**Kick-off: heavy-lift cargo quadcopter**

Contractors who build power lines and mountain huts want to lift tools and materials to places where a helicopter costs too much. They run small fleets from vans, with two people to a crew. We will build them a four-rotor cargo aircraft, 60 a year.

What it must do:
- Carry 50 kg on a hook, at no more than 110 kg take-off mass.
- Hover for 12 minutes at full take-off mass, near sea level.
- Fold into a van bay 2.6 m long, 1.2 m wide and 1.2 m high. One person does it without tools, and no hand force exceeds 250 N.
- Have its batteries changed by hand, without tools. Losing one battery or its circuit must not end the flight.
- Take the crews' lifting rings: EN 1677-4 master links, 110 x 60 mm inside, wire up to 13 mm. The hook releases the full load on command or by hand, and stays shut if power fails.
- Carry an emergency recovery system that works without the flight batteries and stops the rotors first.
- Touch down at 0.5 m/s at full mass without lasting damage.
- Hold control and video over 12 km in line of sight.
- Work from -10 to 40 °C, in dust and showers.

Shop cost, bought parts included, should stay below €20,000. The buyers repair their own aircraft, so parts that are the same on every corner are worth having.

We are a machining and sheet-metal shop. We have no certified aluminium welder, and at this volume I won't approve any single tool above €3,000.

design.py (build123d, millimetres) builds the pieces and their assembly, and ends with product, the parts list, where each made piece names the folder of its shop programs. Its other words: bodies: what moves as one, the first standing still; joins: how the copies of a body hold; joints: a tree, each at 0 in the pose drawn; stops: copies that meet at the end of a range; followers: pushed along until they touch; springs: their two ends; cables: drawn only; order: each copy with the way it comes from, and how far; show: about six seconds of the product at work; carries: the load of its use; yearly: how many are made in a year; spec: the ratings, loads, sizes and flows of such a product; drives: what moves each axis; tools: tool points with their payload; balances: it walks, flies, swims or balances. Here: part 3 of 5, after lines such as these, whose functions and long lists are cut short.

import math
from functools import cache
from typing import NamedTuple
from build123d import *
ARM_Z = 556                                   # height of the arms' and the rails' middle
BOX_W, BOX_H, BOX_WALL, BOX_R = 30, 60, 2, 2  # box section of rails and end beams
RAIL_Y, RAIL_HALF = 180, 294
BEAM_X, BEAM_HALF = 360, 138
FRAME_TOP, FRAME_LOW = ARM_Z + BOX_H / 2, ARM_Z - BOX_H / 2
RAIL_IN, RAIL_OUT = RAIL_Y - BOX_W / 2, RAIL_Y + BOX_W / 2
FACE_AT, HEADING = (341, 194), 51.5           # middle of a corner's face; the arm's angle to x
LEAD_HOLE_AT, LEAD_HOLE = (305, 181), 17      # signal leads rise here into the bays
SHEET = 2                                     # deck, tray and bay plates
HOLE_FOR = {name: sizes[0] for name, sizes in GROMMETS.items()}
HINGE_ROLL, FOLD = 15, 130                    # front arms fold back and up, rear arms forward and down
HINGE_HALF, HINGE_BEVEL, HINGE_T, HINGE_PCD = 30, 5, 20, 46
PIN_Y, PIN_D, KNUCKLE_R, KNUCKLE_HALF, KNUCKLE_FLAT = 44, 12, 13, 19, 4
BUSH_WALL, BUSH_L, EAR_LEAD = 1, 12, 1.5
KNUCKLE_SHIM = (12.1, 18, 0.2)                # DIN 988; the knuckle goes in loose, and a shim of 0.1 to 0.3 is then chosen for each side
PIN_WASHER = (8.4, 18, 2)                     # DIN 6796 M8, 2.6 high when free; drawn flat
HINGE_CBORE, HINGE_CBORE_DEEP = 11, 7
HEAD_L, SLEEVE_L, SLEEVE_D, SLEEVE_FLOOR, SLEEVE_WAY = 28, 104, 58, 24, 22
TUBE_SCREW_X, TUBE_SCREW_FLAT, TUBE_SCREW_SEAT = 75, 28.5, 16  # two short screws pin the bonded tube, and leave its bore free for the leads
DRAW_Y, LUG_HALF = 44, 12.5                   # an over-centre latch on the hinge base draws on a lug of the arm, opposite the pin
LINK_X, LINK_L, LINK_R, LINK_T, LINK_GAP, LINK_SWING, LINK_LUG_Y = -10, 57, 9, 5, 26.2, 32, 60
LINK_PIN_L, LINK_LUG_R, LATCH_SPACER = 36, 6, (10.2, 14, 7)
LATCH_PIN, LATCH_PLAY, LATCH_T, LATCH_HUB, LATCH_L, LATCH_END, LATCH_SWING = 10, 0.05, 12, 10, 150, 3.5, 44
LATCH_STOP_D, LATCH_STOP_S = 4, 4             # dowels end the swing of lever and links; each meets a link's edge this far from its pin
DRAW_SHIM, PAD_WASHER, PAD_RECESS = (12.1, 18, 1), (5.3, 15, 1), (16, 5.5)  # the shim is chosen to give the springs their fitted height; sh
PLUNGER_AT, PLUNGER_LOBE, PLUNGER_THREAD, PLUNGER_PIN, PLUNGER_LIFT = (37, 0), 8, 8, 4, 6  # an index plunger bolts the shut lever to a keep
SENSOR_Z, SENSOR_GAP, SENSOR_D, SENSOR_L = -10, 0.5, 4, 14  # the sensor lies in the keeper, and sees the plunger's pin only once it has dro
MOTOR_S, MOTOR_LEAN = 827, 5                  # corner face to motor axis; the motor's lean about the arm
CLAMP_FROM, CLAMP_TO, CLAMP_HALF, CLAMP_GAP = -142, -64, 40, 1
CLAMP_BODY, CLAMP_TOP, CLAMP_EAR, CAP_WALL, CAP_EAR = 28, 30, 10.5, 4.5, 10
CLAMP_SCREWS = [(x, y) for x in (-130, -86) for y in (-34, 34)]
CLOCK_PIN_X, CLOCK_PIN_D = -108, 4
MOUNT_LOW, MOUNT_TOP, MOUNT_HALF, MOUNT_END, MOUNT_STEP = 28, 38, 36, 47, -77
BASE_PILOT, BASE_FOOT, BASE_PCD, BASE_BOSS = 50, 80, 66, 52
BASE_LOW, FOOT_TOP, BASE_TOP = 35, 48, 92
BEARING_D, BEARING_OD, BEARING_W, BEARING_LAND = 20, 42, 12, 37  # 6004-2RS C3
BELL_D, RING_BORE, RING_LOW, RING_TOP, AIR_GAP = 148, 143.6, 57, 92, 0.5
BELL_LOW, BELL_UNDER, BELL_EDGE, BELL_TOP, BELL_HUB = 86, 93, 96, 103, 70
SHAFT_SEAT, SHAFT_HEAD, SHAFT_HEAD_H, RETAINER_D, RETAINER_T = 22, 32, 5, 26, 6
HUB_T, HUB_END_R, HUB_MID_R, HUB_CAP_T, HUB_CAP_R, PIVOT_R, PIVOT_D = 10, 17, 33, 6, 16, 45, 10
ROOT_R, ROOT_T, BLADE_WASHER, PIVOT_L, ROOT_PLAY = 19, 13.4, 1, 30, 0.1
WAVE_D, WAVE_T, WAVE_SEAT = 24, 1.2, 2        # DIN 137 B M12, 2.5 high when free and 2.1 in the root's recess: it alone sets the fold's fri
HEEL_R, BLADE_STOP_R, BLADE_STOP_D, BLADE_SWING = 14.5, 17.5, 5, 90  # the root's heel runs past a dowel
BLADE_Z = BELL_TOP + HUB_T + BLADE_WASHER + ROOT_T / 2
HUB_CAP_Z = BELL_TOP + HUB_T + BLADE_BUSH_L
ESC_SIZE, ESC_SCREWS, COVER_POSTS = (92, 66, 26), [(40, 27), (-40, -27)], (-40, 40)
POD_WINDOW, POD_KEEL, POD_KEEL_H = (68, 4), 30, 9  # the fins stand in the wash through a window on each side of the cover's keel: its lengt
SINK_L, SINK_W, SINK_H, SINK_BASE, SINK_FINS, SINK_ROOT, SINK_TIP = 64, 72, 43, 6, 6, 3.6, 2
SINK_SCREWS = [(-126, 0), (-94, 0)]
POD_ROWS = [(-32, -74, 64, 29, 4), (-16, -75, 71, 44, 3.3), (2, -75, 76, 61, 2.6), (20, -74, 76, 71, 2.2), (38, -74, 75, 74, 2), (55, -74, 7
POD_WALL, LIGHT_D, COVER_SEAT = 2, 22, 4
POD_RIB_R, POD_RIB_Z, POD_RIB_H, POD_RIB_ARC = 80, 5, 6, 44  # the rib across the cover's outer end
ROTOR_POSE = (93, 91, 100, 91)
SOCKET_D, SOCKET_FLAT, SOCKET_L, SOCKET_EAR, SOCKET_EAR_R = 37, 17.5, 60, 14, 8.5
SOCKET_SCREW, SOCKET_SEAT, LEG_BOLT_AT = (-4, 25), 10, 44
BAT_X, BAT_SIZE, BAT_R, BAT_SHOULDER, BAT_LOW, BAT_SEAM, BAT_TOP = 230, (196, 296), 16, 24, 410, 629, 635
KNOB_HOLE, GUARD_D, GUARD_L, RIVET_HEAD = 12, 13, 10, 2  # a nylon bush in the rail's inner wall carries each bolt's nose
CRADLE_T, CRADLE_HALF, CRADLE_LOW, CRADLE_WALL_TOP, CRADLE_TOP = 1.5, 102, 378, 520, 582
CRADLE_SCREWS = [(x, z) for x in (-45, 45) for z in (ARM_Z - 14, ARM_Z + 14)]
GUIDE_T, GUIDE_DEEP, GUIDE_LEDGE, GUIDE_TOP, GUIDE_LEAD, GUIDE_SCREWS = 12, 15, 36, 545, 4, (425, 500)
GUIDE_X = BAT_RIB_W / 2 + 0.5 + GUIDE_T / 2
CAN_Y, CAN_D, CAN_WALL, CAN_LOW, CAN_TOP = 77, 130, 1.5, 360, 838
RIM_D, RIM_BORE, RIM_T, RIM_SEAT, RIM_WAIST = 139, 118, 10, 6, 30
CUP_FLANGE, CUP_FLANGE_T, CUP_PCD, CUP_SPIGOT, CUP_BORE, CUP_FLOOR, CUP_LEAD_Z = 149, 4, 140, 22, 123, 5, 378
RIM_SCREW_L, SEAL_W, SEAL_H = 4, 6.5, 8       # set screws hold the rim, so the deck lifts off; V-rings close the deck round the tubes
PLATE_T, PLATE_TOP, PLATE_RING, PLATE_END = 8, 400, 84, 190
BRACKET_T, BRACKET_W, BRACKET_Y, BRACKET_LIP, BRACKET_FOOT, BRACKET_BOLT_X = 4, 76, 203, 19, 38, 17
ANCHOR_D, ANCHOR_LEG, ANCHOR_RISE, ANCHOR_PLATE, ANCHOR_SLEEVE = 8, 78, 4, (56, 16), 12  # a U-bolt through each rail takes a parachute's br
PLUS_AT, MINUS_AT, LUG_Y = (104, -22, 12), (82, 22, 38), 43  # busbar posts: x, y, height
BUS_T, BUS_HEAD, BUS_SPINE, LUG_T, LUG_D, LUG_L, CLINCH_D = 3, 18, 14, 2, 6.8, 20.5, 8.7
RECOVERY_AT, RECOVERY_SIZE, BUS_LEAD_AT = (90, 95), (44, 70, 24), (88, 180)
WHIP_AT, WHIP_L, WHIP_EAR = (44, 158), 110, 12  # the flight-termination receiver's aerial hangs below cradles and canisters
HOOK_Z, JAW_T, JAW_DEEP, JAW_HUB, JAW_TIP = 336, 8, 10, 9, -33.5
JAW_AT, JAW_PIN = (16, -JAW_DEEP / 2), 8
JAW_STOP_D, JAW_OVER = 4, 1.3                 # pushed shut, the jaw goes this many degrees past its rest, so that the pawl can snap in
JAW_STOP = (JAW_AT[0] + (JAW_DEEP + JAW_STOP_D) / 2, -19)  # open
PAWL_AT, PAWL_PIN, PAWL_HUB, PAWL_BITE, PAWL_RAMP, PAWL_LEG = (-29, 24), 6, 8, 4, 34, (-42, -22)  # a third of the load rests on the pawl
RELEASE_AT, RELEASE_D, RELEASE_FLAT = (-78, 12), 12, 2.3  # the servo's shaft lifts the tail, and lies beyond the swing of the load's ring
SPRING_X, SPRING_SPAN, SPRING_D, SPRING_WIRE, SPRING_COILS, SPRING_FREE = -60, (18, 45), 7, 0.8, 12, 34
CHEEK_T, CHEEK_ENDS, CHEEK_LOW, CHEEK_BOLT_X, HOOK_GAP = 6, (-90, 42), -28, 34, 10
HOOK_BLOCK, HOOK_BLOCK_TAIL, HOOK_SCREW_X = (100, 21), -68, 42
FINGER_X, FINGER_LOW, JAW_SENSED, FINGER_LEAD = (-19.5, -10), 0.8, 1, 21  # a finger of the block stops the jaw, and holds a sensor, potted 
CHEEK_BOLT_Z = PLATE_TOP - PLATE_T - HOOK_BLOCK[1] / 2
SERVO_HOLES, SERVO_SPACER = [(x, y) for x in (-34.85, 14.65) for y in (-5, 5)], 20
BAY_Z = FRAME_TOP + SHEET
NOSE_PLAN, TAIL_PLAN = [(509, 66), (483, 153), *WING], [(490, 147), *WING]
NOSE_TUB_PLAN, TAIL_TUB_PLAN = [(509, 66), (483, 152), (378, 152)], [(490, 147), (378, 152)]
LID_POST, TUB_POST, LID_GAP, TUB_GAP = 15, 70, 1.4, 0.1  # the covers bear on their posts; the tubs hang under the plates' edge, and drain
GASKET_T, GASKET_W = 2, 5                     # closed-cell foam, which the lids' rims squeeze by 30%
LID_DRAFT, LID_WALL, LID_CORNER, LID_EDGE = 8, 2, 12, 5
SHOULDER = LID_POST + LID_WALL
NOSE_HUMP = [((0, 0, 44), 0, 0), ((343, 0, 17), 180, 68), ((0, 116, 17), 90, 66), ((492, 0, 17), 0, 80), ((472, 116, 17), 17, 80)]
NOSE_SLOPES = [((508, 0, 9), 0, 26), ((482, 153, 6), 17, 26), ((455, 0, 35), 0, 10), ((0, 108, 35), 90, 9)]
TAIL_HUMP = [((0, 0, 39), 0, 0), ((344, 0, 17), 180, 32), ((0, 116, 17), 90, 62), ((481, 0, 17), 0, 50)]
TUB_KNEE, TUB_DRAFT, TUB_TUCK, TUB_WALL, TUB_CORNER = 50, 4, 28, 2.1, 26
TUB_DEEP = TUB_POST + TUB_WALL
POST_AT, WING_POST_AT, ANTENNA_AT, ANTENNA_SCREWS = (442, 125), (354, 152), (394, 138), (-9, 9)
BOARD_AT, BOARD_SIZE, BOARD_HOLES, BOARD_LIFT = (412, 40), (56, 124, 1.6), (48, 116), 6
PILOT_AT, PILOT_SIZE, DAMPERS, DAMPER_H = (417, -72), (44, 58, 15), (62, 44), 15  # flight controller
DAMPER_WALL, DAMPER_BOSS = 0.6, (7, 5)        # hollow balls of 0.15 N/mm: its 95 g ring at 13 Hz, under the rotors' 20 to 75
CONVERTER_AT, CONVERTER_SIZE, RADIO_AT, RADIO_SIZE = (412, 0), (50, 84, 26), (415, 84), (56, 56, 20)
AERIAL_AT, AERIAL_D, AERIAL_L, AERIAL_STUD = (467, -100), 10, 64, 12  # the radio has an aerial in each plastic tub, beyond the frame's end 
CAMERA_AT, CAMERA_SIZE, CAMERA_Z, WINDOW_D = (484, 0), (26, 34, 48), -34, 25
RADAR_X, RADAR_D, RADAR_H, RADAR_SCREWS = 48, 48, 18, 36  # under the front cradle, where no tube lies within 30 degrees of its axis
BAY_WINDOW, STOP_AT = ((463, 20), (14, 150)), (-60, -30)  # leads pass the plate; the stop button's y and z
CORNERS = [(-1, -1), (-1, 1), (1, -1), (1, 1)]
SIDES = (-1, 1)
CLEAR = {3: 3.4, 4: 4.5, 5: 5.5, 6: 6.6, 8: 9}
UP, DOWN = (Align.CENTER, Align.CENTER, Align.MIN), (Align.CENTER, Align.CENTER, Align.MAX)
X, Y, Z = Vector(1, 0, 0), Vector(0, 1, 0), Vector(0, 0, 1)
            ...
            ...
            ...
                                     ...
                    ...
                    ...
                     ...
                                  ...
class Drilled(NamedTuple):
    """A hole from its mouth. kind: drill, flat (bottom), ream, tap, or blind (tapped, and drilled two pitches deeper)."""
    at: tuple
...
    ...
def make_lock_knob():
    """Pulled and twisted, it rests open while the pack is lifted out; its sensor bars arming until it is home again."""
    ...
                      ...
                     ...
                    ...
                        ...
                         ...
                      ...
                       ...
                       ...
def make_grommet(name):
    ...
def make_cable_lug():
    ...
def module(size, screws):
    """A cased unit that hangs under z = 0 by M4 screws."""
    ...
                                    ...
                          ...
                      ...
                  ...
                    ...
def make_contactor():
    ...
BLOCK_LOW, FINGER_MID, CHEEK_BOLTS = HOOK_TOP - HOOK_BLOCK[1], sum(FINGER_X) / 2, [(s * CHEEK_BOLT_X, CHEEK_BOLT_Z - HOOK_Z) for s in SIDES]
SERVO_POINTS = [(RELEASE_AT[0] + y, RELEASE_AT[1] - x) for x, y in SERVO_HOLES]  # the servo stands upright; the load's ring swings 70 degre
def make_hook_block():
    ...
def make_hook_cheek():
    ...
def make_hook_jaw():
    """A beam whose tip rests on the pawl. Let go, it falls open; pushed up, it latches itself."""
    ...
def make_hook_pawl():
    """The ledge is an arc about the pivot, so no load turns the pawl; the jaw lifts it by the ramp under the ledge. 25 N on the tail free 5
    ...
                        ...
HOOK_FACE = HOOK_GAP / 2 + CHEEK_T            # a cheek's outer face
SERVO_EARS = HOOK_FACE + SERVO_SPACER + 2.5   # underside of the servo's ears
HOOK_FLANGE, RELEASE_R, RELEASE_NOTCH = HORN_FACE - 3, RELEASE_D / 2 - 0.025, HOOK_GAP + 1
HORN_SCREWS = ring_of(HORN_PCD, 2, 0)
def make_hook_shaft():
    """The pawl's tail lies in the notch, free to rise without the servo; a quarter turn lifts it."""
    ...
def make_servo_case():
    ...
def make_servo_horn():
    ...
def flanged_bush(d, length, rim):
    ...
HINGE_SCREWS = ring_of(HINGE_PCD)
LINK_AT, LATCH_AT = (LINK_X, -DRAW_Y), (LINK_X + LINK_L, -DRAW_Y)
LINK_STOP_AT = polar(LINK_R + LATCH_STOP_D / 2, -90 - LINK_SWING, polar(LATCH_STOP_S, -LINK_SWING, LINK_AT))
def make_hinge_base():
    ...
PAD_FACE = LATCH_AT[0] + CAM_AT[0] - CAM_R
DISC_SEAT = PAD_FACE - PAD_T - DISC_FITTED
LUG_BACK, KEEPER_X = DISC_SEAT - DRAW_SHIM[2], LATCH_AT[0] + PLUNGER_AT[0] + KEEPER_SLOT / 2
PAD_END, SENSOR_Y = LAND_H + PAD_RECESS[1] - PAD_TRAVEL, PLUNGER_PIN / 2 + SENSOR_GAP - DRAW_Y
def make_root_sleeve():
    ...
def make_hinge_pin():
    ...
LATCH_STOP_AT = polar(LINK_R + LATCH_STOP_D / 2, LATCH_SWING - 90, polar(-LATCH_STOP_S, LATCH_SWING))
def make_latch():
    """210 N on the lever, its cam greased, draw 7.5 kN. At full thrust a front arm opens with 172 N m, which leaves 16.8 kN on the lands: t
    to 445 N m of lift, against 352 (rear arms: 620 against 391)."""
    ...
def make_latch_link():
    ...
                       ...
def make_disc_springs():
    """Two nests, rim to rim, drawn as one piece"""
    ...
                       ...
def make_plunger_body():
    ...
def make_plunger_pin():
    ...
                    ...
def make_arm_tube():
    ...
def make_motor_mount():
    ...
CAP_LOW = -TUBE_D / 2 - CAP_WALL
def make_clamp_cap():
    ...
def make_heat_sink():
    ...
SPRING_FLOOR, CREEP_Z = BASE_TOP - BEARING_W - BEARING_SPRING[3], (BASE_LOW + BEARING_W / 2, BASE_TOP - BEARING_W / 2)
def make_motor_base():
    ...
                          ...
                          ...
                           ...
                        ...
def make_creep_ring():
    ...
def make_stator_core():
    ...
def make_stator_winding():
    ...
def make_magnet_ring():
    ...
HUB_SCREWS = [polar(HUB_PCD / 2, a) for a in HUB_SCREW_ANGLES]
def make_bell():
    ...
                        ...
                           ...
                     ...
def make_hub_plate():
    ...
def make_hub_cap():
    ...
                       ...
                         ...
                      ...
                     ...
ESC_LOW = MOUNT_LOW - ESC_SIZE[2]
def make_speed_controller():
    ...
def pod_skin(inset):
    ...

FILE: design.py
def make_pod_cover():
    low = POD_ROWS[0][0]
    with BuildPart() as cover:
        add(pod_skin(0))
        with BuildSketch(Plane.XZ.rotated((0, 0, -POD_RIB_ARC / 2))):
            with Locations((POD_RIB_R - 7, POD_RIB_Z)):
                RectangleRounded(14, POD_RIB_H, 2.5)
        revolve(axis=Axis.Z, revolution_arc=POD_RIB_ARC)
        add(pod_skin(POD_WALL).split(Plane.XY.offset(low + POD_WALL)), mode=Mode.SUBTRACT)
        span((-100, CLAMP_TO + 0.5), (-CLAMP_HALF - 0.5, CLAMP_HALF + 0.5), (-50, 80), Mode.SUBTRACT)  # the clamp enters here
        with BuildSketch(Plane.XY.offset(-CAP_EAR - 2)):  # beside the clamp's ears the wall ends square
            Polygon(*mirrored([(-50, 28), (-100, 76)]), align=None)
        extrude(amount=100, mode=Mode.SUBTRACT)
        for s in SIDES:
            span((-POD_WINDOW[0] / 2, POD_WINDOW[0] / 2), sorted((s * POD_KEEL / 2, s * BELL_D)), (low - 1, POD_WINDOW[1]), Mode.SUBTRACT)
        with Locations(*((x, 0, low + 1) for x in COVER_POSTS)):
            Cylinder(5.5, ESC_LOW - low - 1, align=UP)
        with Locations(*((70, 0, z) for z in (12, 36))):  # air leaves here
            Box(40, 56, 4, mode=Mode.SUBTRACT)
        drill([Drilled((0, 0, low), Z, LIGHT_D + 0.4, POD_WALL + 1), *(Drilled((x, 0, low), Z, d, depth) for x in COVER_POSTS for d, depth in ((CLEAR[3], ESC_LOW - low), (6.5, ESC_LOW - low - COVER_SEAT)))])
    return cover.part


def make_arm_light():
    r = LIGHT_D / 2
    return turned([(0, -POD_WALL - 1), (r - 2, -POD_WALL - 1), (r, -POD_WALL), (r, 0), (r + 4, 0), (r + 4, 6), (0, 6)])


# ================================================================ nose and tail
def cut_facets(facets, inset):
    for point, facing, slope in facets:
        for side in SIDES if facing % 180 else (1,):
            normal = Vector(sin(slope) * cos(facing), side * sin(slope) * sin(facing), cos(slope))
            split(bisect_by=Plane(flip(Vector(point), 1, side) - normal * inset, z_dir=normal), keep=Keep.BOTTOM)


def rounded_plan(plan, corner, inset=0):
    with BuildSketch() as outline:
        Polygon(*mirrored(plan), align=None)
        fillet(outline.vertices(), corner)
        if inset:
            offset(amount=-inset)
    return outline.sketch


def lid_skin(plan, hump, slopes, inset):
    with BuildPart() as crown:
        span((300, 560), (-160, 160), (SHOULDER - 9, 80))
        cut_facets(hump, inset)
        fillet(crown.edges().filter_by(lambda e: e.center().Z > SHOULDER - 8), 7 - inset)
    with BuildPart() as skin:
        extrude(rounded_plan(plan, LID_CORNER, inset), amount=SHOULDER - inset, taper=LID_DRAFT)
        fillet(skin.edges().group_by(Axis.Z)[-1], LID_EDGE - inset)
        add(crown.part.split(Plane.XY.offset(SHOULDER - inset - 1)))
        cut_facets(slopes, inset)
    return skin.part


LID_SCREWS = [(x, s * y) for x, y in (POST_AT, WING_POST_AT) for s in SIDES]
TAIL_LID_HOLES = [Drilled((*p, SHOULDER), -Z, CLEAR[4], LID_WALL + 1) for p in LID_SCREWS]
NOSE_LID_HOLES = [*TAIL_LID_HOLES, *(Drilled((ANTENNA_AT[0] + x, s * ANTENNA_AT[1], SHOULDER), -Z, d, LID_WALL + 1) for s in SIDES
                                     for x, d in ((0, 6), *((x, CLEAR[3]) for x in ANTENNA_SCREWS)))]


def shell(skin, wall, gap, holes, *sizes):
    with BuildPart() as cover:
        add(skin(*sizes, 0))
        add(skin(*sizes, wall), mode=Mode.SUBTRACT)
        split(bisect_by=Plane.XY.offset(gap))
        drill(holes)
    return cover.part


def make_nose_lid(): return shell(lid_skin, LID_WALL, LID_GAP, NOSE_LID_HOLES, NOSE_PLAN, NOSE_HUMP, NOSE_SLOPES)
def make_tail_lid(): return shell(lid_skin, LID_WALL, LID_GAP, TAIL_LID_HOLES, TAIL_PLAN, TAIL_HUMP, [])


def gasket(plan):
    with BuildPart() as strip:
        with BuildSketch():
            add(rounded_plan(plan, LID_CORNER))
            add(rounded_plan(plan, LID_CORNER, GASKET_W), mode=Mode.SUBTRACT)
        extrude(amount=GASKET_T)
    return strip.part


def make_nose_gasket(): return gasket(NOSE_PLAN)
def make_tail_gasket(): return gasket(TAIL_PLAN)


def tub_skin(plan, inset):
    """Drawn as it is formed, floor up."""
    knee = TUB_KNEE - inset * tan((TUB_DRAFT + TUB_TUCK) / 2)
    with BuildPart() as skin:
        extrude(rounded_plan(plan, TUB_CORNER, inset), amount=knee, taper=TUB_DRAFT)
        extrude(skin.faces().sort_by(Axis.Z)[-1], amount=TUB_DEEP - inset - knee, taper=TUB_TUCK)
        fillet(skin.edges().group_by(Axis.Z)[-1], 7 - inset)
    return skin.part


def tub_wall(plan, y, z):
    """A point on a tub's end wall, z up from the bay plate's underside, and the way out there."""
    return Vector(plan[0][0] + z * tan(TUB_DRAFT), -y, -z), Vector(cos(TUB_DRAFT), 0, sin(TUB_DRAFT))


TUB_HOLES = [*(Drilled((POST_AT[0], s * POST_AT[1], TUB_DEEP), -Z, CLEAR[4], TUB_WALL + 1) for s in SIDES),
             Drilled((CONVERTER_AT[0], 0, TUB_DEEP), -Z, HOLE_FOR["Tub grommet"], TUB_WALL + 1),
             Drilled((POST_AT[0], 0, TUB_DEEP), -Z, 4, TUB_WALL + 1)]  # the last is a drain

LENS_AT, LENS_WAY = tub_wall(NOSE_TUB_PLAN, 0, CAMERA_Z)
BUTTON_AT, BUTTON_WAY = tub_wall(TAIL_TUB_PLAN, *STOP_AT)
NOSE_TUB_HOLES = [*TUB_HOLES, Drilled(LENS_AT, -LENS_WAY, WINDOW_D - 5, TUB_WALL + 1)]
TAIL_TUB_HOLES = [*TUB_HOLES, Drilled(BUTTON_AT, -BUTTON_WAY, 19.25, TUB_WALL + 1)]


def make_nose_tub(): return shell(tub_skin, TUB_WALL, TUB_GAP, NOSE_TUB_HOLES, NOSE_TUB_PLAN)
def make_tail_tub(): return shell(tub_skin, TUB_WALL, TUB_GAP, TAIL_TUB_HOLES, TAIL_TUB_PLAN)


BOARD_SCREWS, DAMPER_POINTS = grid(BOARD_AT, BOARD_HOLES), grid(PILOT_AT, DAMPERS)
BOARD_POST_HOLES = [Drilled((*p, SHEET), -Z, 4.2, SHEET) for p in BOARD_SCREWS]
TAIL_UNITS = module_screws(CONVERTER_SIZE, CONVERTER_AT)
NOSE_UNITS = [*TAIL_UNITS, *module_screws(RADIO_SIZE, RADIO_AT), *module_screws(CAMERA_SIZE, CAMERA_AT)]


def bay_plate(plan, screws):
    with BuildPart() as plate:
        with BuildSketch():
            add(rounded_plan(plan, LID_CORNER))
            circles([*LID_SCREWS, *screws], CLEAR[4])
            circles([AERIAL_AT], CLEAR[6])
            for s in SIDES:
                circles([(x, s * y) for x, y in LEG_SCREWS], CLEAR[6])
                circles([(x, s * y) for x, y in BEAM_POINTS], 12)
                circles([(LEAD_HOLE_AT[0], s * LEAD_HOLE_AT[1])], HOLE_FOR["Wing grommet"])
            with Locations(BAY_WINDOW[0]):
                SlotOverall(*BAY_WINDOW[1][::-1], rotation=90, mode=Mode.SUBTRACT)
        extrude(amount=SHEET)
        drill(BOARD_POST_HOLES)
    return plate.part


def make_nose_plate(): return bay_plate(NOSE_PLAN, NOSE_UNITS + DAMPER_POINTS)
def make_tail_plate(): return bay_plate(TAIL_PLAN, TAIL_UNITS)


def make_hub_board():
    with BuildPart() as board:
        with BuildSketch():
            Rectangle(*BOARD_SIZE[:2])
            circles(grid((0, 0), BOARD_HOLES), 3.2)
        extrude(amount=BOARD_SIZE[2])
    return board.part


def make_flight_controller():
    with BuildPart() as unit:
        with BuildSketch():
            RectangleRounded(DAMPERS[0] + 12, DAMPERS[1] + 14, 6)
            circles(grid((0, 0), DAMPERS), CLEAR[4])
        extrude(amount=2)
        Box(*PILOT_SIZE, align=UP)
        chamfer(unit.edges().group_by(Axis.Z)[-1], 2)
    return unit.part


def make_damper():
    (d, deep), r = DAMPER_BOSS, DAMPER_H / 2
    with BuildPart() as damper:
        with Locations((0, 0, r)):
            Sphere(r)
            Sphere(r - DAMPER_WALL, mode=Mode.SUBTRACT)
        with Locations((0, 0, 0), (0, 0, DAMPER_H - deep)):  # threaded inserts, which meet as a stop under a knock
            Cylinder(d / 2, deep, align=UP)
        Hole(2)
    return damper.part


def make_camera():
    with BuildPart() as camera:
        add(module(CAMERA_SIZE, module_screws(CAMERA_SIZE)))
        with Locations(Plane((CAMERA_SIZE[0] / 2, 0, CAMERA_Z), z_dir=X)):
            Cylinder(7, 3, align=UP)
    return camera.part


def make_camera_window(): return turned([(0, 0), (WINDOW_D / 2, 0), (WINDOW_D / 2, 2), (0, 2)])


def make_radar():
    r = RADAR_D / 2
    return turned([(0, -RADAR_H), (12, -RADAR_H), (12, 2 - RADAR_H), (r - 2, 2 - RADAR_H), (r, 4 - RADAR_H), (r, 0), (0, 0)], [Drilled((*p, 0), -Z, 3, 9) for p in pair((0, 0), RADAR_SCREWS)])


def make_antenna():
    return turned([(0, 0), (15, 0), (15, 4), (19, 10), (19, 35), (17, 39), (13, 41), (0, 41)], [Drilled((x, 0, 0), Z, 3, 8) for x in ANTENNA_SCREWS])


def make_stop_button(): return turned([(0, -28), (9.5, -28), (9.5, 0), (11, 0), (11, 1.2), (10, 2), (7.25, 2), (7.25, 2.3), (0, 2.3)])


def standoff(d, length, stud=0):
    with BuildPart() as post:
        with BuildSketch():
            RegularPolygon(0.75 * d + 0.5, 6, major_radius=False)
        extrude(amount=length)
        if stud:
            Cylinder(d / 2, stud, align=DOWN)
        drill([Drilled((0, 0, length), -Z, d, 2.5 * d if stud else length)])
    return post.part


# ================================================================ standard screws and nuts
HEADS = {"ISO4762": {3: (5.5, 3, 2.5), 4: (7, 4, 3), 5: (8.5, 5, 4), 6: (10, 6, 5)},
         "ISO7380": {3: (5.7, 1.65, 2), 4: (7.6, 2.2, 2.5), 5: (9.5, 2.75, 3), 6: (10.5, 3.3, 4), 8: (14, 4.4, 5)},
         "ISO10642": {8: (17.92, 4.96, 5)}, "ISO4026": {3: (3, 0, 1.5)}}
NUTS = {"ISO7040 M5": (5, 8, 4.7, 6.2), "ISO7040 M8": (8, 13, 6.8, 9.2),
        "ISO4035 M6": (6, 10, 3.2, 3.2), "ISO4035 M16x1.5": (16, 24, 8, 8), "panel nut M19x1": (19, 22, 3, 3)}


@cache
def make_screw(name):
    kind, size = name.split(" M")
    d, length = map(int, size.split("x"))
    head, high, key = HEADS[kind][d]
    r, top = head / 2, high * (kind != "ISO10642")
    crown = {"ISO4762": [(d / 2, 0), (r, 0), (r, 0.9 * high), (r - 0.1 * high, high)], "ISO10642": [(d / 2, -high), (r, 0)], "ISO4026": [(r, 0)],
             "ISO7380": [(d / 2, 0), (r, 0), (r, 0.15 * high), (0.8 * r, 0.6 * high), (0.5 * r, high)]}[kind]
    with BuildPart() as screw:
        add(turned([(0, -length), (0.4 * d, -length), (d / 2, 0.1 * d - length), *crown, (0, top)]))
        with BuildSketch(Plane.XY.offset(top)):
            RegularPolygon(key / 2, 6, major_radius=False)
        extrude(amount=-0.55 * (high or d), mode=Mode.SUBTRACT)
    return screw.part


@cache
def make_nut(name):
    d, flats, high, overall = NUTS[name]
    with BuildPart() as nut:
        with BuildSketch():
            RegularPolygon(flats / 2, 6, major_radius=False)
        extrude(amount=high)
        Cylinder(0.47 * flats, overall, align=UP)
        Hole(d / 2)
    return nut.part


def make_flange_nut():
    with BuildPart() as nut:
        add(make_nut("ISO7040 M8"))
        add(turned([(4, 0), (9, 0), (9, 1.2), (6, 2.6), (4, 2.6)]))
    return nut.part


# ================================================================ where the copies stand
def facing(point, way, x=None): return Plane(Vector(point), x_dir=x, z_dir=way).location
def upon(points, z, way=Z): return [facing((x, y, z), way) for x, y in points]
def within(frames, *places): return [frame * place for frame in frames for place in places]
def mouths(holes): return [facing(h.at, -h.along) for h in holes]
def lifted(z): return Pos(0, 0, z)
def heading(place, way): return Vector((place * Pos(way)).position) - place.position


HERE, OVER, ABOUT = Location(), Rot(180, 0, 0), Rot(0, 0, 180)
ENDS = [ABOUT, HERE]  # nose and tail; also left and right
NOSE, TAIL = ENDS[:1], ENDS[1:]
ARM_WAYS = [(Vector(sx * FACE_AT[0], sy * FACE_AT[1], ARM_Z), Vector(sx * cos(HEADING), sy * sin(HEADING), 0)) for sx, sy in CORNERS]
HANDS = [sx * sy for sx, sy in CORNERS]  # 1: the corner block stands upright, and the rotor turns clockwise; neighbours must turn against each other, so two propellers are mirrored
BLOCKS = [facing(at, Z * hand, way) for (at, way), hand in zip(ARM_WAYS, HANDS)]
HINGES = [block * Pos(HINGE_T, 0, 0) * Rot(-HINGE_ROLL * sy, 0, 0) for block, (_, sy) in zip(BLOCKS, CORNERS)]
UPRIGHTS = [hinge * (HERE if hand > 0 else OVER) for hinge, hand in zip(HINGES, HANDS)]
PINS = [upright * Pos(0, hand * PIN_Y, 0) for upright, hand in zip(UPRIGHTS, HANDS)]
LINKS, LATCHES, PADS = (within(HINGES, place) for place in (Pos(*LINK_AT, 0), Pos(*LATCH_AT, 0), facing((0, -DRAW_Y, 0), X)))
PODS = [facing(at, Z, way) * Pos(MOTOR_S, 0, 0) * Rot(-MOTOR_LEAN * hand, 0, 0) for (at, way), hand in zip(ARM_WAYS, HANDS)]
HUBS = [pod * Rot(0, 0, turn) for pod, turn in zip(PODS, ROTOR_POSE)]
ROOTS = within(within(HUBS, HERE, ABOUT), Pos(PIVOT_R, 0, 0))
RAILS = within(ENDS, Pos(0, RAIL_Y, ARM_Z))
BEAMS = within(ENDS, Pos(BEAM_X, 0, ARM_Z) * Rot(0, 0, 90))
LEGS = [facing(flip(LEG_TOP, *c), flip(-LEG_WAY, *c), flip(LEG_OUT, *c)) for c in CORNERS]
TEES = [facing(flip(BRACE_AT, *c), flip(-LEG_WAY, *c), flip(LEG_WAY * LEG_WAY.Y - Y, *c)) for c in CORNERS]
CRADLES = [Pos(s * BAT_X, 0, 0) for s in SIDES]
CRADLE_ENDS, BASKETS = within(CRADLES, *ENDS), within(ENDS, Pos(BAT_X, 0, CRADLE_LOW))
KNOBS = within(CRADLE_ENDS, facing((0, RAIL_OUT, ARM_Z), Y))
POSTS = [Pos(x, y, FRAME_LOW) for x, y, _ in BUS_POSTS]
LUGS = [facing((x, y, FRAME_LOW + post[2] + BUS_T), Z, Y * (y / LUG_Y)) for post in (PLUS_AT, MINUS_AT) for x, y in bus_lugs(post)]
HOOK = [facing((0, 0, HOOK_Z), Y, -X)]
RELEASE = within(HOOK, Pos(*RELEASE_AT, 0))
SERVO = within(RELEASE, Rot(0, 0, -90) * lifted(SERVO_EARS) * OVER)
PLUNGERS, AERIALS = within(LATCHES, Pos(*PLUNGER_AT, LATCH_T / 2)), within(ENDS, Pos(*AERIAL_AT, FRAME_TOP))
TUBS = within(ENDS, lifted(FRAME_TOP) * OVER)
BOARD_Z, LID_Z, TRAY_Z = BAY_Z + BOARD_LIFT, BAY_Z + SHOULDER, FRAME_LOW - SHEET
ANTENNAS = within(NOSE, *(Pos(ANTENNA_AT[0], s * ANTENNA_AT[1], LID_Z) for s in SIDES))
BUTTON = TUBS[1] * facing(BUTTON_AT, BUTTON_WAY)
POD_FLOOR, HUB_TOP = POD_ROWS[0][0] + POD_WALL, BELL_TOP + HUB_T
BEARINGS = within(PODS, lifted(BASE_LOW), lifted(BASE_TOP - BEARING_W))


def of_hand(places, hand): return [place for k, place in enumerate(places) if HANDS[k * len(HANDS) // len(places)] == hand]


AT = {
    "Side rail": RAILS, "End beam": BEAMS, "Corner block": BLOCKS,
    "Frame screw": [*within(RAILS, *mouths(tongue_holes(RAIL_HALF))), *within(BEAMS, *mouths(BEAM_HOLES))],
    "Rivet nut": KNOBS, "Lock body": KNOBS, "Lock knob": KNOBS, "Stud guard": within(KNOBS, lifted(-BOX_W)), "Lock grommet": within(RAILS, *mouths(RAIL_LOCK_HOLES)),
    "Rail nut": within(RAILS, *mouths(RAIL_NUT_HOLES)), "Rail grommet": within(RAILS, *mouths(RAIL_LEAD_HOLES)), "Bus grommet": within(RAILS, *mouths(RAIL_BUS_HOLES)),
    "Deck": [lifted(FRAME_TOP)], "Centre tray": [lifted(TRAY_Z)],
    "Deck screw": upon(PANEL_SCREWS, BAY_Z), "Tray screw": upon(PANEL_SCREWS, TRAY_Z, -Z),
    "Plus post": POSTS[:2], "Minus post": POSTS[2:], "Post nut": within(POSTS, lifted(-SHEET) * OVER),
    "Plus busbar": [lifted(FRAME_LOW + PLUS_AT[2])], "Minus busbar": [lifted(FRAME_LOW + MINUS_AT[2])],
    "Busbar screw": [Pos(x, y, FRAME_LOW + h + BUS_T) for x, y, h in BUS_POSTS], "Cable lug": LUGS, "Lug screw": within(LUGS, lifted(LUG_T)),
    "Lug nut": within(LUGS, lifted(-BUS_T) * OVER),
    "Recovery unit": [Pos(*RECOVERY_AT, TRAY_Z)], "Recovery screw": upon(RECOVERY_SCREWS, FRAME_LOW),
    "Contactor": upon(CONTACTORS, TRAY_Z), "Contactor screw": upon(CONTACTOR_SCREWS, FRAME_LOW), "Whip aerial": upon([WHIP_AT], PLATE_TOP - PLATE_T), "Whip nut": upon([WHIP_AT], PLATE_TOP),
    "Side bracket": within(ENDS, facing((0, BRACKET_Y, TRAY_Z - BRACKET_H), -Y, X)),
    "Anchor": within(ENDS, Pos(0, RAIL_Y, FRAME_TOP)), "Anchor sleeve": upon(BRACKET_BOLTS, FRAME_LOW),
    "Bracket nut": upon(BRACKET_BOLTS, TRAY_Z - BRACKET_T, -Z), "Bracket screw": upon(BRACKET_BOLTS, TRAY_Z - BRACKET_H, -Z),
    "Payload plate": [lifted(PLATE_TOP - PLATE_T)],
    "Canister base": [Pos(*p, CAN_LOW) for p in CANS], "Canister screw": upon(CUP_SCREWS, PLATE_TOP + CUP_FLANGE_T),
    "Canister tube": upon(CANS, PLATE_TOP + CUP_FLANGE_T), "Canister rim": [lifted(CAN_TOP - RIM_T)], "Deck seal": upon(CANS, BAY_Z),
    "Rim screw": within([lifted(CAN_TOP - RIM_T)], *(mouth * lifted(RIM_SCREW_L - (RIM_D - CAN_D) / 2) for mouth in mouths(RIM_TAPS))),
    "Parachute": upon(CANS, CAN_LOW + CUP_FLOOR), "Parachute screw": upon(CANS, CAN_LOW, -Z),

    "Hook block": within(HOOK, lifted(-HOOK_GAP / 2)), "Hook screw": upon([(s * HOOK_SCREW_X, 0) for s in SIDES], PLATE_TOP),
    "Hook cheek": within(HOOK, lifted(-HOOK_FACE), lifted(HOOK_GAP / 2)), "Hook bush": within(RELEASE, lifted(-HOOK_FACE), lifted(HOOK_GAP / 2)),
    "Cheek bolt": [facing((s * CHEEK_BOLT_X, -HOOK_FACE, CHEEK_BOLT_Z), -Y) for s in SIDES], "Cheek nut": [facing((s * CHEEK_BOLT_X, HOOK_FACE, CHEEK_BOLT_Z), Y) for s in SIDES],
    "Hook jaw": within(HOOK, lifted(-JAW_T / 2)), "Jaw pin": within(HOOK, *upon([JAW_AT], -HOOK_FACE)), "Jaw stop": within(HOOK, *upon([JAW_STOP], -HOOK_FACE)),
    "Hook pawl": within(HOOK, lifted(-JAW_T / 2)), "Pawl pin": within(HOOK, *upon([PAWL_AT], -HOOK_FACE)), "Pawl spring": within(HOOK, facing((SPRING_X, SPRING_SPAN[0], 0), Y)),
    "Jaw sensor": within(HOOK, facing((FINGER_MID, JAW_SENSED, 0), Y)),
    "Hook shaft": within(RELEASE, ABOUT), "Servo case": SERVO, "Servo horn": SERVO,
    "Servo post": within(HOOK, *upon(SERVO_POINTS, HOOK_FACE)), "Servo screw": within(HOOK, *upon(SERVO_POINTS, SERVO_EARS)),
    "Horn screw": within(RELEASE, *upon(HORN_SCREWS, HOOK_FLANGE, -Z)),

    "Cradle": BASKETS, "Cradle grommet": within(BASKETS, *mouths(CRADLE_MAIN_HOLES)), "Feed grommet": within(BASKETS, *mouths([CRADLE_FEED_HOLE])),
    "Cradle screw": within(CRADLE_ENDS, *(facing((x, RAIL_IN - CRADLE_T, z), -Y) for x, z in CRADLE_SCREWS)),
    "Battery guide": within(CRADLE_ENDS, *(facing((s * GUIDE_X + GUIDE_T / 2, RAIL_IN - CRADLE_T, CRADLE_FLOOR), -X, -Y) for s in SIDES)),
    "Guide screw": within(CRADLE_ENDS, *(facing((s * GUIDE_X, RAIL_IN, z), Y) for s in SIDES for z in GUIDE_SCREWS)),
    "Battery socket": within(CRADLES, lifted(PLUG_LOW)), "Socket grommet": within(CRADLES, *upon(PLUG_POINTS, CRADLE_FLOOR)), "Socket screw": within(CRADLES, *upon(PLUG_POINTS, PLUG_LOW, -Z)),
    "Battery case": within(CRADLES, lifted(BAT_LOW)), "Battery lid": within(CRADLES, lifted(BAT_SEAM)),

    "Skid loop": within(ENDS, Pos(LOOP_ORIGIN)), "Brace": [facing((s * BRACE_AT.X, -BRACE_L / 2, BRACE_AT.Z), Y, -X) for s in SIDES],
    "Brace tee": TEES,
    "Leg socket": LEGS, "Leg screw": within(LEGS, *(facing(p, -SOCKET_TOP.z_dir) for p in SOCKET_SEATS)),
    "Leg bolt": within(LEGS, facing((SOCKET_FLAT, 0, -LEG_BOLT_AT), X)), "Leg nut": within(LEGS, facing((-SOCKET_FLAT, 0, -LEG_BOLT_AT), -X)),

    "Hinge base": HINGES, "Hinge screw": within(HINGES, *(facing((-HINGE_CBORE_DEEP, *p), X) for p in HINGE_SCREWS)),
    "Latch sensor": within(HINGES, facing((KEEPER_X, SENSOR_Y + SENSOR_L, SENSOR_Z), -Y)),
    "Root sleeve": HINGES, "Hinge bush": within(PINS, lifted(KNUCKLE_HALF), OVER * lifted(KNUCKLE_HALF)), "Hinge pin": within(PINS, lifted(HINGE_HALF)),
    "Knuckle shim": within(PINS, lifted(KNUCKLE_HALF + BUSH_WALL), OVER * lifted(KNUCKLE_HALF + BUSH_WALL)),
    "Pin washer": within(PINS, OVER * lifted(HINGE_HALF)), "Pin nut": within(PINS, OVER * lifted(HINGE_HALF + PIN_WASHER[2])),
    "Latch link": within(LINKS, lifted(LINK_GAP / 2), OVER * lifted(LINK_GAP / 2)), "Link pin": within(LINKS, *upon([(0, 0), (LINK_L, 0)], -LINK_PIN_L / 2)),
    "Link stop": within(HINGES, Pos(*LINK_STOP_AT, -LINK_PIN_L / 2)), "Latch spacer": within(LATCHES, lifted(LATCH_T / 2 + 0.1), OVER * lifted(LATCH_T / 2 + 0.1)),
    "Latch": within(LATCHES, lifted(-LATCH_T / 2)), "Latch bush": within(LATCHES, lifted(-LATCH_T / 2)), "Latch stop": within(LATCHES, Pos(*LATCH_STOP_AT, -LINK_PIN_L / 2)),
    "Thrust pad": within(PADS, lifted(PAD_FACE)), "Disc springs": within(PADS, lifted(DISC_SEAT)), "Draw shim": within(PADS, lifted(LUG_BACK)),
    "Pad washer": within(PADS, lifted(PAD_END) * OVER), "Pad screw": within(PADS, lifted(PAD_END - PAD_WASHER[2]) * OVER),
    "Plunger body": PLUNGERS, "Plunger pin": PLUNGERS,
    "Arm tube": [*within(UPRIGHTS[:2], Pos(SLEEVE_FLOOR, 0, 0)), *within(UPRIGHTS[2:], Pos(SLEEVE_FLOOR, 0, 0) * OVER)],
    "Tube screw": within(UPRIGHTS, Pos(TUBE_SCREW_X, 0, TUBE_SCREW_FLAT), OVER * Pos(TUBE_SCREW_X, 0, TUBE_SCREW_FLAT)),

    "Motor mount": PODS, "Clamp cap": PODS, "Clamp screw": within(PODS, *upon(CLAMP_SCREWS, CLAMP_EAR)), "Clock pin": within(PODS, Pos(CLOCK_PIN_X, 0, CAP_LOW)),
    "Heat sink": PODS, "Sink screw": within(PODS, *upon(SINK_SCREWS, CLAMP_TOP + SINK_BASE)),
    "Motor base": PODS, "Motor screw": within(PODS, *upon(ring_of(BASE_PCD), MOUNT_LOW + 4, -Z)), "Stator core": PODS, "Stator winding": PODS,
    "Bearing outer": BEARINGS, "Bearing inner": BEARINGS, "Bearing spacer": within(PODS, lifted(BASE_LOW + BEARING_W)), "Shim": within(PODS, lifted(BASE_TOP)),
    "Bearing spring": within(PODS, lifted(SPRING_FLOOR)), "Creep ring": within(PODS, *map(lifted, CREEP_Z)),
    "Bell": HUBS, "Magnet ring": HUBS, "Motor shaft": HUBS, "Retainer": within(HUBS, lifted(BASE_LOW)), "Retainer screw": within(HUBS, lifted(BASE_LOW - RETAINER_T) * OVER),
    "Hub plate": within(HUBS, lifted(BELL_TOP)), "Hub screw": within(HUBS, *upon(HUB_SCREWS, HUB_TOP)), "Hub cap": within(HUBS, lifted(HUB_CAP_Z)),
    "Blade CW": within(of_hand(ROOTS, 1), lifted(BLADE_Z)), "Blade CCW": within(of_hand(ROOTS, -1), lifted(BLADE_Z)),
    "Lower blade washer": within(ROOTS, lifted(HUB_TOP)), "Upper blade washer": within(ROOTS, lifted(HUB_CAP_Z - BLADE_WASHER)),
    "Blade bush": within(ROOTS, lifted(HUB_TOP)), "Wave washer": within(ROOTS, lifted(BLADE_Z + ROOT_T / 2 - WAVE_SEAT)), "Blade bolt": within(ROOTS, lifted(HUB_CAP_Z + HUB_CAP_T - PIVOT_L)),
    "Blade nut": within(ROOTS, lifted(BELL_TOP) * OVER), "Blade stop": within(ROOTS, Pos(-BLADE_STOP_R, 0, BELL_TOP)),
    "Speed controller": PODS, "Controller screw": within(PODS, *upon(ESC_SCREWS, ESC_LOW, -Z)),
    "Pod cover": PODS, "Cover screw": within(PODS, *upon([(x, 0) for x in COVER_POSTS], ESC_LOW - COVER_SEAT, -Z)), "Arm light": within(PODS, lifted(POD_FLOOR)),

    "Nose plate": within(NOSE, lifted(FRAME_TOP)), "Tail plate": within(TAIL, lifted(FRAME_TOP)),
    "Wing grommet": within(ENDS, *upon(mirrored([LEAD_HOLE_AT]), BAY_Z)), "Plate screw": within(ENDS, *upon(mirrored(LEG_SCREWS), BAY_Z)),
    "Nose gasket": within(NOSE, lifted(BAY_Z)), "Tail gasket": within(TAIL, lifted(BAY_Z)), "Camera window": [TUBS[0] * facing(LENS_AT - LENS_WAY * TUB_WALL, -LENS_WAY)],
    "Nose lid": within(NOSE, lifted(BAY_Z)), "Tail lid": within(TAIL, lifted(BAY_Z)), "Lid screw": within(ENDS, *upon(LID_SCREWS, LID_Z)),
    "Nose tub": TUBS[:1], "Tail tub": TUBS[1:], "Tub screw": within(TUBS, *upon(mirrored([POST_AT]), TUB_DEEP)), "Tub grommet": within(TUBS, Pos(*CONVERTER_AT, TUB_DEEP)),
    "Lid post": within(ENDS, *upon(mirrored([POST_AT]), BAY_Z)), "Wing post": within(ENDS, *upon(mirrored([WING_POST_AT]), BAY_Z)), "Tub post": within(TUBS, *upon(mirrored([POST_AT]), 0)),
    "Hub board": within(ENDS, Pos(*BOARD_AT, BOARD_Z)), "Board post": within(ENDS, *upon(BOARD_SCREWS, FRAME_TOP)), "Board screw": within(ENDS, *upon(BOARD_SCREWS, BOARD_Z + BOARD_SIZE[2])),
    "Converter": within(ENDS, Pos(*CONVERTER_AT, FRAME_TOP)), "Radio": within(NOSE, Pos(*RADIO_AT, FRAME_TOP)), "Camera": within(NOSE, Pos(*CAMERA_AT, FRAME_TOP)),
    "Nose unit screw": within(NOSE, *upon(NOSE_UNITS, BAY_Z)), "Tail unit screw": within(TAIL, *upon(TAIL_UNITS, BAY_Z)),
    "Flight controller": within(NOSE, Pos(*PILOT_AT, BAY_Z + DAMPER_H)), "Damper": within(NOSE, *upon(DAMPER_POINTS, BAY_Z)),
    "Damper screw": within(NOSE, *upon(DAMPER_POINTS, FRAME_TOP, -Z), *upon(DAMPER_POINTS, BAY_Z + DAMPER_H + 2)),
    "Radar": within(BASKETS[:1], Pos(RADAR_X, 0, 0)), "Radar screw": within(BASKETS[:1], *upon(RADAR_POINTS, CRADLE_T)), "Aerial": AERIALS, "Aerial nut": within(AERIALS, lifted(SHEET)),
    "Antenna": ANTENNAS, "Antenna screw": within(ANTENNAS, *upon([(x, 0) for x in ANTENNA_SCREWS], -LID_WALL, -Z)),
    "Stop button": [BUTTON], "Button nut": [BUTTON * lifted(-TUB_WALL) * OVER]}

SCREWS = {  # those that have no lock nut are set in medium thread locker
    "Frame screw": "ISO7380 M6x10", "Deck screw": "ISO7380 M4x12", "Tray screw": "ISO7380 M4x12", "Busbar screw": "ISO7380 M6x12", "Lug screw": "ISO7380 M6x10",
    "Recovery screw": "ISO7380 M4x8", "Bracket screw": "ISO7380 M6x12", "Canister screw": "ISO7380 M4x10",
    "Parachute screw": "ISO7380 M8x16", "Hook screw": "ISO4762 M6x20", "Cheek bolt": "ISO7380 M5x30", "Rim screw": f"ISO4026 M3x{RIM_SCREW_L}", "Servo screw": "ISO7380 M3x8",
    "Horn screw": "ISO7380 M3x6", "Cradle screw": "ISO7380 M4x12", "Guide screw": "ISO7380 M4x10", "Leg screw": "ISO4762 M6x20",
    "Leg bolt": "ISO4762 M5x45", "Hinge screw": "ISO4762 M6x25", "Tube screw": "ISO7380 M5x6", "Clamp screw": "ISO4762 M5x20", "Sink screw": "ISO7380 M4x10",
    "Motor screw": "ISO7380 M6x16", "Retainer screw": "ISO10642 M8x20", "Hub screw": "ISO7380 M6x20", "Controller screw": "ISO4762 M4x35", "Cover screw": "ISO7380 M3x12",
    "Plate screw": "ISO7380 M6x12", "Lid screw": "ISO7380 M4x8", "Tub screw": "ISO7380 M4x8", "Board screw": "ISO7380 M3x6", "Nose unit screw": "ISO7380 M4x8",
    "Tail unit screw": "ISO7380 M4x8", "Damper screw": "ISO7380 M4x6", "Antenna screw": "ISO7380 M3x8", "Contactor screw": "ISO7380 M4x8", "Pad screw": "ISO7380 M5x10",
    "Radar screw": "ISO7380 M3x8"}
LOCK_NUTS = {"Bracket nut": "ISO7040 M8", "Cheek nut": "ISO7040 M5", "Leg nut": "ISO7040 M5", "Post nut": "ISO4035 M16x1.5", "Aerial nut": "ISO4035 M6", "Whip nut": "ISO4035 M6"}


def placed(piece, name): return [place * piece for place in AT[name]]
def fasteners(name): return placed(make_screw(SCREWS[name]) if name in SCREWS else make_nut(LOCK_NUTS[name]), name)
def grommets(name): return placed(make_grommet(name), name)


if __name__ == "__main__":
    assembly = Compound(children=[
        *placed(make_side_rail(), "Side rail"),  # Side rail
        *placed(make_end_beam(), "End beam"),  # End beam
        *placed(make_corner_block(), "Corner block"),  # Corner block
        *fasteners("Frame screw"),  # Frame screw
        *placed(make_rivet_nut(), "Rivet nut"),  # Rivet nut
        *placed(make_lock_body(), "Lock body"),  # Lock body
        *placed(make_lock_knob(), "Lock knob"),  # Lock knob
        *placed(sleeve(10.2, GUARD_D, GUARD_L), "Stud guard"),  # Stud guard
        *placed(make_rail_nut(), "Rail nut"),  # Rail nut
        *grommets("Rail grommet"),  # Rail grommet
        *grommets("Bus grommet"),  # Bus grommet
        *grommets("Lock grommet"),  # Lock grommet
        *placed(make_deck(), "Deck"),  # Deck
        *placed(make_centre_tray(), "Centre tray"),  # Centre tray
        *fasteners("Deck screw"),  # Deck screw
        *fasteners("Tray screw"),  # Tray screw
        *placed(make_plus_post(), "Plus post"),  # Plus post
        *placed(make_minus_post(), "Minus post"),  # Minus post
        *fasteners("Post nut"),  # Post nut
        *placed(make_plus_busbar(), "Plus busbar"),  # Plus busbar
        *placed(make_minus_busbar(), "Minus busbar"),  # Minus busbar
        *fasteners("Busbar screw"),  # Busbar screw
        *placed(make_cable_lug(), "Cable lug"),  # Cable lug
        *fasteners("Lug screw"),  # Lug screw
        *placed(make_clinch_nut(), "Lug nut"),  # Lug nut
        *placed(make_recovery_unit(), "Recovery unit"),  # Recovery unit
        *fasteners("Recovery screw"),  # Recovery screw
        *placed(aerial(WHIP_L), "Whip aerial"),  # Whip aerial
        *fasteners("Whip nut"),  # Whip nut
        *placed(make_contactor(), "Contactor"),  # Contactor
        *fasteners("Contactor screw"),  # Contactor screw
        *placed(make_side_bracket(), "Side bracket"),  # Side bracket
        *placed(make_anchor(), "Anchor"),  # Anchor
        *placed(sleeve(ANCHOR_D + 0.4, ANCHOR_SLEEVE, BOX_H), "Anchor sleeve"),  # Anchor sleeve
        *fasteners("Bracket nut"),  # Bracket nut
        *fasteners("Bracket screw"),  # Bracket screw
        *placed(make_payload_plate(), "Payload plate"),  # Payload plate
        *placed(make_canister_base(), "Canister base"),  # Canister base
        *fasteners("Canister screw"),  # Canister screw
        *placed(make_canister_tube(), "Canister tube"),  # Canister tube
        *placed(make_canister_rim(), "Canister rim"),  # Canister rim
        *fasteners("Rim screw"),  # Rim screw
        *placed(make_deck_seal(), "Deck seal"),  # Deck seal
        *placed(make_parachute(), "Parachute"),  # Parachute
        *fasteners("Parachute screw"),  # Parachute screw
        *placed(make_hook_block(), "Hook block"),  # Hook block
        *fasteners("Hook screw"),  # Hook screw
        *placed(make_hook_cheek(), "Hook cheek"),  # Hook cheek
        *placed(sleeve(RELEASE_D, RELEASE_D + 2 * BUSH_WALL, CHEEK_T), "Hook bush"),  # Hook bush
        *fasteners("Cheek bolt"),  # Cheek bolt
        *fasteners("Cheek nut"),  # Cheek nut
        *placed(make_hook_jaw(), "Hook jaw"),  # Hook jaw
        *placed(make_hook_shaft(), "Hook shaft"),  # Hook shaft
        *placed(rod(JAW_PIN, 2 * HOOK_FACE), "Jaw pin"),  # Jaw pin
        *placed(rod(JAW_STOP_D, 2 * HOOK_FACE), "Jaw stop"),  # Jaw stop
        *placed(make_hook_pawl(), "Hook pawl"),  # Hook pawl
        *placed(rod(PAWL_PIN, 2 * HOOK_FACE), "Pawl pin"),  # Pawl pin
        *placed(make_pawl_spring(), "Pawl spring"),  # Pawl spring
        *placed(rod(SENSOR_D, SENSOR_L), "Jaw sensor"),  # Jaw sensor
        *placed(make_servo_case(), "Servo case"),  # Servo case
        *placed(make_servo_horn(), "Servo horn"),  # Servo horn
        *placed(standoff(3, SERVO_SPACER, 6), "Servo post"),  # Servo post
        *fasteners("Servo screw"),  # Servo screw
        *fasteners("Horn screw"),  # Horn screw
        *placed(make_cradle(), "Cradle"),  # Cradle
        *grommets("Cradle grommet"),  # Cradle grommet
        *grommets("Feed grommet"),  # Feed grommet
        *fasteners("Cradle screw"),  # Cradle screw
        *placed(make_battery_guide(), "Battery guide"),  # Battery guide
        *fasteners("Guide screw"),  # Guide screw
        *placed(make_battery_socket(), "Battery socket"),  # Battery socket
        *grommets("Socket grommet"),  # Socket grommet
        *placed(make_socket_screw(), "Socket screw"),  # Socket screw
        *placed(make_battery_case(), "Battery case"),  # Battery case
        *placed(make_battery_lid(), "Battery lid"),  # Battery lid
        *placed(make_skid_loop(), "Skid loop"),  # Skid loop
        *placed(make_brace(), "Brace"),  # Brace
        *placed(make_brace_tee(), "Brace tee"),  # Brace tee
        *placed(make_leg_socket(), "Leg socket"),  # Leg socket
        *fasteners("Leg screw"),  # Leg screw
        *fasteners("Leg bolt"),  # Leg bolt
        *fasteners("Leg nut"),  # Leg nut
        *placed(make_hinge_base(), "Hinge base"),  # Hinge base
        *fasteners("Hinge screw"),  # Hinge screw
        *placed(rod(SENSOR_D, SENSOR_L), "Latch sensor"),  # Latch sensor
        *placed(make_root_sleeve(), "Root sleeve"),  # Root sleeve
        *placed(flanged_bush(PIN_D, BUSH_L, 20), "Hinge bush"),  # Hinge bush
        *placed(sleeve(*KNUCKLE_SHIM), "Knuckle shim"),  # Knuckle shim
        *placed(make_hinge_pin(), "Hinge pin"),  # Hinge pin
        *placed(sleeve(*PIN_WASHER), "Pin washer"),  # Pin washer
        *placed(make_flange_nut(), "Pin nut"),  # Pin nut
        *placed(make_latch(), "Latch"),  # Latch
        *placed(sleeve(LATCH_PIN + LATCH_PLAY, LATCH_PIN + 2 * BUSH_WALL, LATCH_T), "Latch bush"),  # Latch bush
        *placed(rod(LATCH_STOP_D, LINK_PIN_L), "Latch stop"),  # Latch stop
        *placed(sleeve(*LATCH_SPACER), "Latch spacer"),  # Latch spacer
        *placed(make_latch_link(), "Latch link"),  # Latch link
        *placed(rod(LATCH_PIN, LINK_PIN_L), "Link pin"),  # Link pin
        *placed(rod(LATCH_STOP_D, LINK_PIN_L), "Link stop"),  # Link stop
        *placed(make_thrust_pad(), "Thrust pad"),  # Thrust pad
        *placed(make_disc_springs(), "Disc springs"),  # Disc springs
        *placed(sleeve(*DRAW_SHIM), "Draw shim"),  # Draw shim
        *placed(sleeve(*PAD_WASHER), "Pad washer"),  # Pad washer
        *fasteners("Pad screw"),  # Pad screw
        *placed(make_plunger_body(), "Plunger body"),  # Plunger body
        *placed(make_plunger_pin(), "Plunger pin"),  # Plunger pin
        *placed(make_arm_tube(), "Arm tube"),  # Arm tube
        *fasteners("Tube screw"),  # Tube screw
        *placed(make_motor_mount(), "Motor mount"),  # Motor mount
        *placed(make_clamp_cap(), "Clamp cap"),  # Clamp cap
        *fasteners("Clamp screw"),  # Clamp screw
        *placed(rod(CLOCK_PIN_D, 8), "Clock pin"),  # Clock pin
        *placed(make_heat_sink(), "Heat sink"),  # Heat sink
        *fasteners("Sink screw"),  # Sink screw
        *placed(make_motor_base(), "Motor base"),  # Motor base
        *fasteners("Motor screw"),  # Motor screw
        *placed(make_stator_core(), "Stator core"),  # Stator core
        *placed(make_stator_winding(), "Stator winding"),  # Stator winding
        *placed(make_bearing_outer(), "Bearing outer"),  # Bearing outer
        *placed(make_bearing_inner(), "Bearing inner"),  # Bearing inner
        *placed(make_bearing_spacer(), "Bearing spacer"),  # Bearing spacer
        *placed(make_bearing_spring(), "Bearing spring"),  # Bearing spring
        *placed(make_creep_ring(), "Creep ring"),  # Creep ring
        *placed(sleeve(BEARING_D + 0.1, 26, BELL_UNDER - BASE_TOP), "Shim"),  # Shim
        *placed(make_bell(), "Bell"),  # Bell
        *placed(make_magnet_ring(), "Magnet ring"),  # Magnet ring
        *placed(make_motor_shaft(), "Motor shaft"),  # Motor shaft
        *placed(make_retainer(), "Retainer"),  # Retainer
        *fasteners("Retainer screw"),  # Retainer screw
        *placed(make_hub_plate(), "Hub plate"),  # Hub plate
        *fasteners("Hub screw"),  # Hub screw
        *placed(make_hub_cap(), "Hub cap"),  # Hub cap
        *placed(make_blade_cw(), "Blade CW"),  # Blade CW
        *placed(make_blade_ccw(), "Blade CCW"),  # Blade CCW
        *placed(make_blade_bush(), "Blade bush"),  # Blade bush
        *placed(make_blade_washer(), "Lower blade washer"),  # Lower blade washer
        *placed(make_blade_washer(), "Upper blade washer"),  # Upper blade washer
        *placed(make_wave_washer(), "Wave washer"),  # Wave washer
        *placed(make_blade_bolt(), "Blade bolt"),  # Blade bolt
        *placed(make_flange_nut(), "Blade nut"),  # Blade nut
        *placed(rod(BLADE_STOP_D, 20), "Blade stop"),  # Blade stop
        *placed(make_speed_controller(), "Speed controller"),  # Speed controller
        *fasteners("Controller screw"),  # Controller screw
        *placed(make_pod_cover(), "Pod cover"),  # Pod cover
        *fasteners("Cover screw"),  # Cover screw
        *placed(make_arm_light(), "Arm light"),  # Arm light
        *placed(make_nose_plate(), "Nose plate"),  # Nose plate
        *placed(make_tail_plate(), "Tail plate"),  # Tail plate
        *grommets("Wing grommet"),  # Wing grommet
        *fasteners("Plate screw"),  # Plate screw
        *placed(make_nose_gasket(), "Nose gasket"),  # Nose gasket
        *placed(make_tail_gasket(), "Tail gasket"),  # Tail gasket
        *placed(make_nose_lid(), "Nose lid"),  # Nose lid
        *placed(make_tail_lid(), "Tail lid"),  # Tail lid
        *fasteners("Lid screw"),  # Lid screw
        *placed(make_nose_tub(), "Nose tub"),  # Nose tub
        *placed(make_tail_tub(), "Tail tub"),  # Tail tub
        *fasteners("Tub screw"),  # Tub screw
        *grommets("Tub grommet"),  # Tub grommet
        *placed(standoff(4, LID_POST), "Lid post"),  # Lid post
        *placed(standoff(4, LID_POST, 8), "Wing post"),  # Wing post
        *placed(standoff(4, TUB_POST, 8), "Tub post"),  # Tub post
        *placed(make_hub_board(), "Hub board"),  # Hub board
        *placed(sleeve(3, 4.2, BOARD_LIFT + SHEET), "Board post"),  # Board post
        *fasteners("Board screw"),  # Board screw
        *placed(make_converter(), "Converter"),  # Converter
        *placed(make_radio(), "Radio"),  # Radio
        *placed(make_camera(), "Camera"),  # Camera
        *placed(make_camera_window(), "Camera window"),  # Camera window
        *fasteners("Nose unit screw"),  # Nose unit screw
        *fasteners("Tail unit screw"),  # Tail unit screw
        *placed(make_flight_controller(), "Flight controller"),  # Flight controller
        *placed(make_damper(), "Damper"),  # Damper
        *fasteners("Damper screw"),  # Damper screw
        *placed(make_radar(), "Radar"),  # Radar
        *fasteners("Radar screw"),  # Radar screw
        *placed(aerial(AERIAL_L), "Aerial"),  # Aerial
        *fasteners("Aerial nut"),  # Aerial nut
        *placed(make_antenna(), "Antenna"),  # Antenna
        *fasteners("Antenna screw"),  # Antenna screw
        *placed(make_stop_button(), "Stop button"),  # Stop button
        *placed(make_nut("panel nut M19x1"), "Button nut"),  # Button nut
    ])


# ================================================================ the product
ALU, STRONG, SHEET_ALU, STEEL = "aluminium 6061-T6", "aluminium 7075-T6", "aluminium 5052-H32", "alloy steel 42CrMo4"
BLACK, BRIGHT, POWDER, GREY, CARBON = "black anodised", "aluminium", "#2b2b2b paint", "#c3c5d6 plastic", "#262626 plastic"
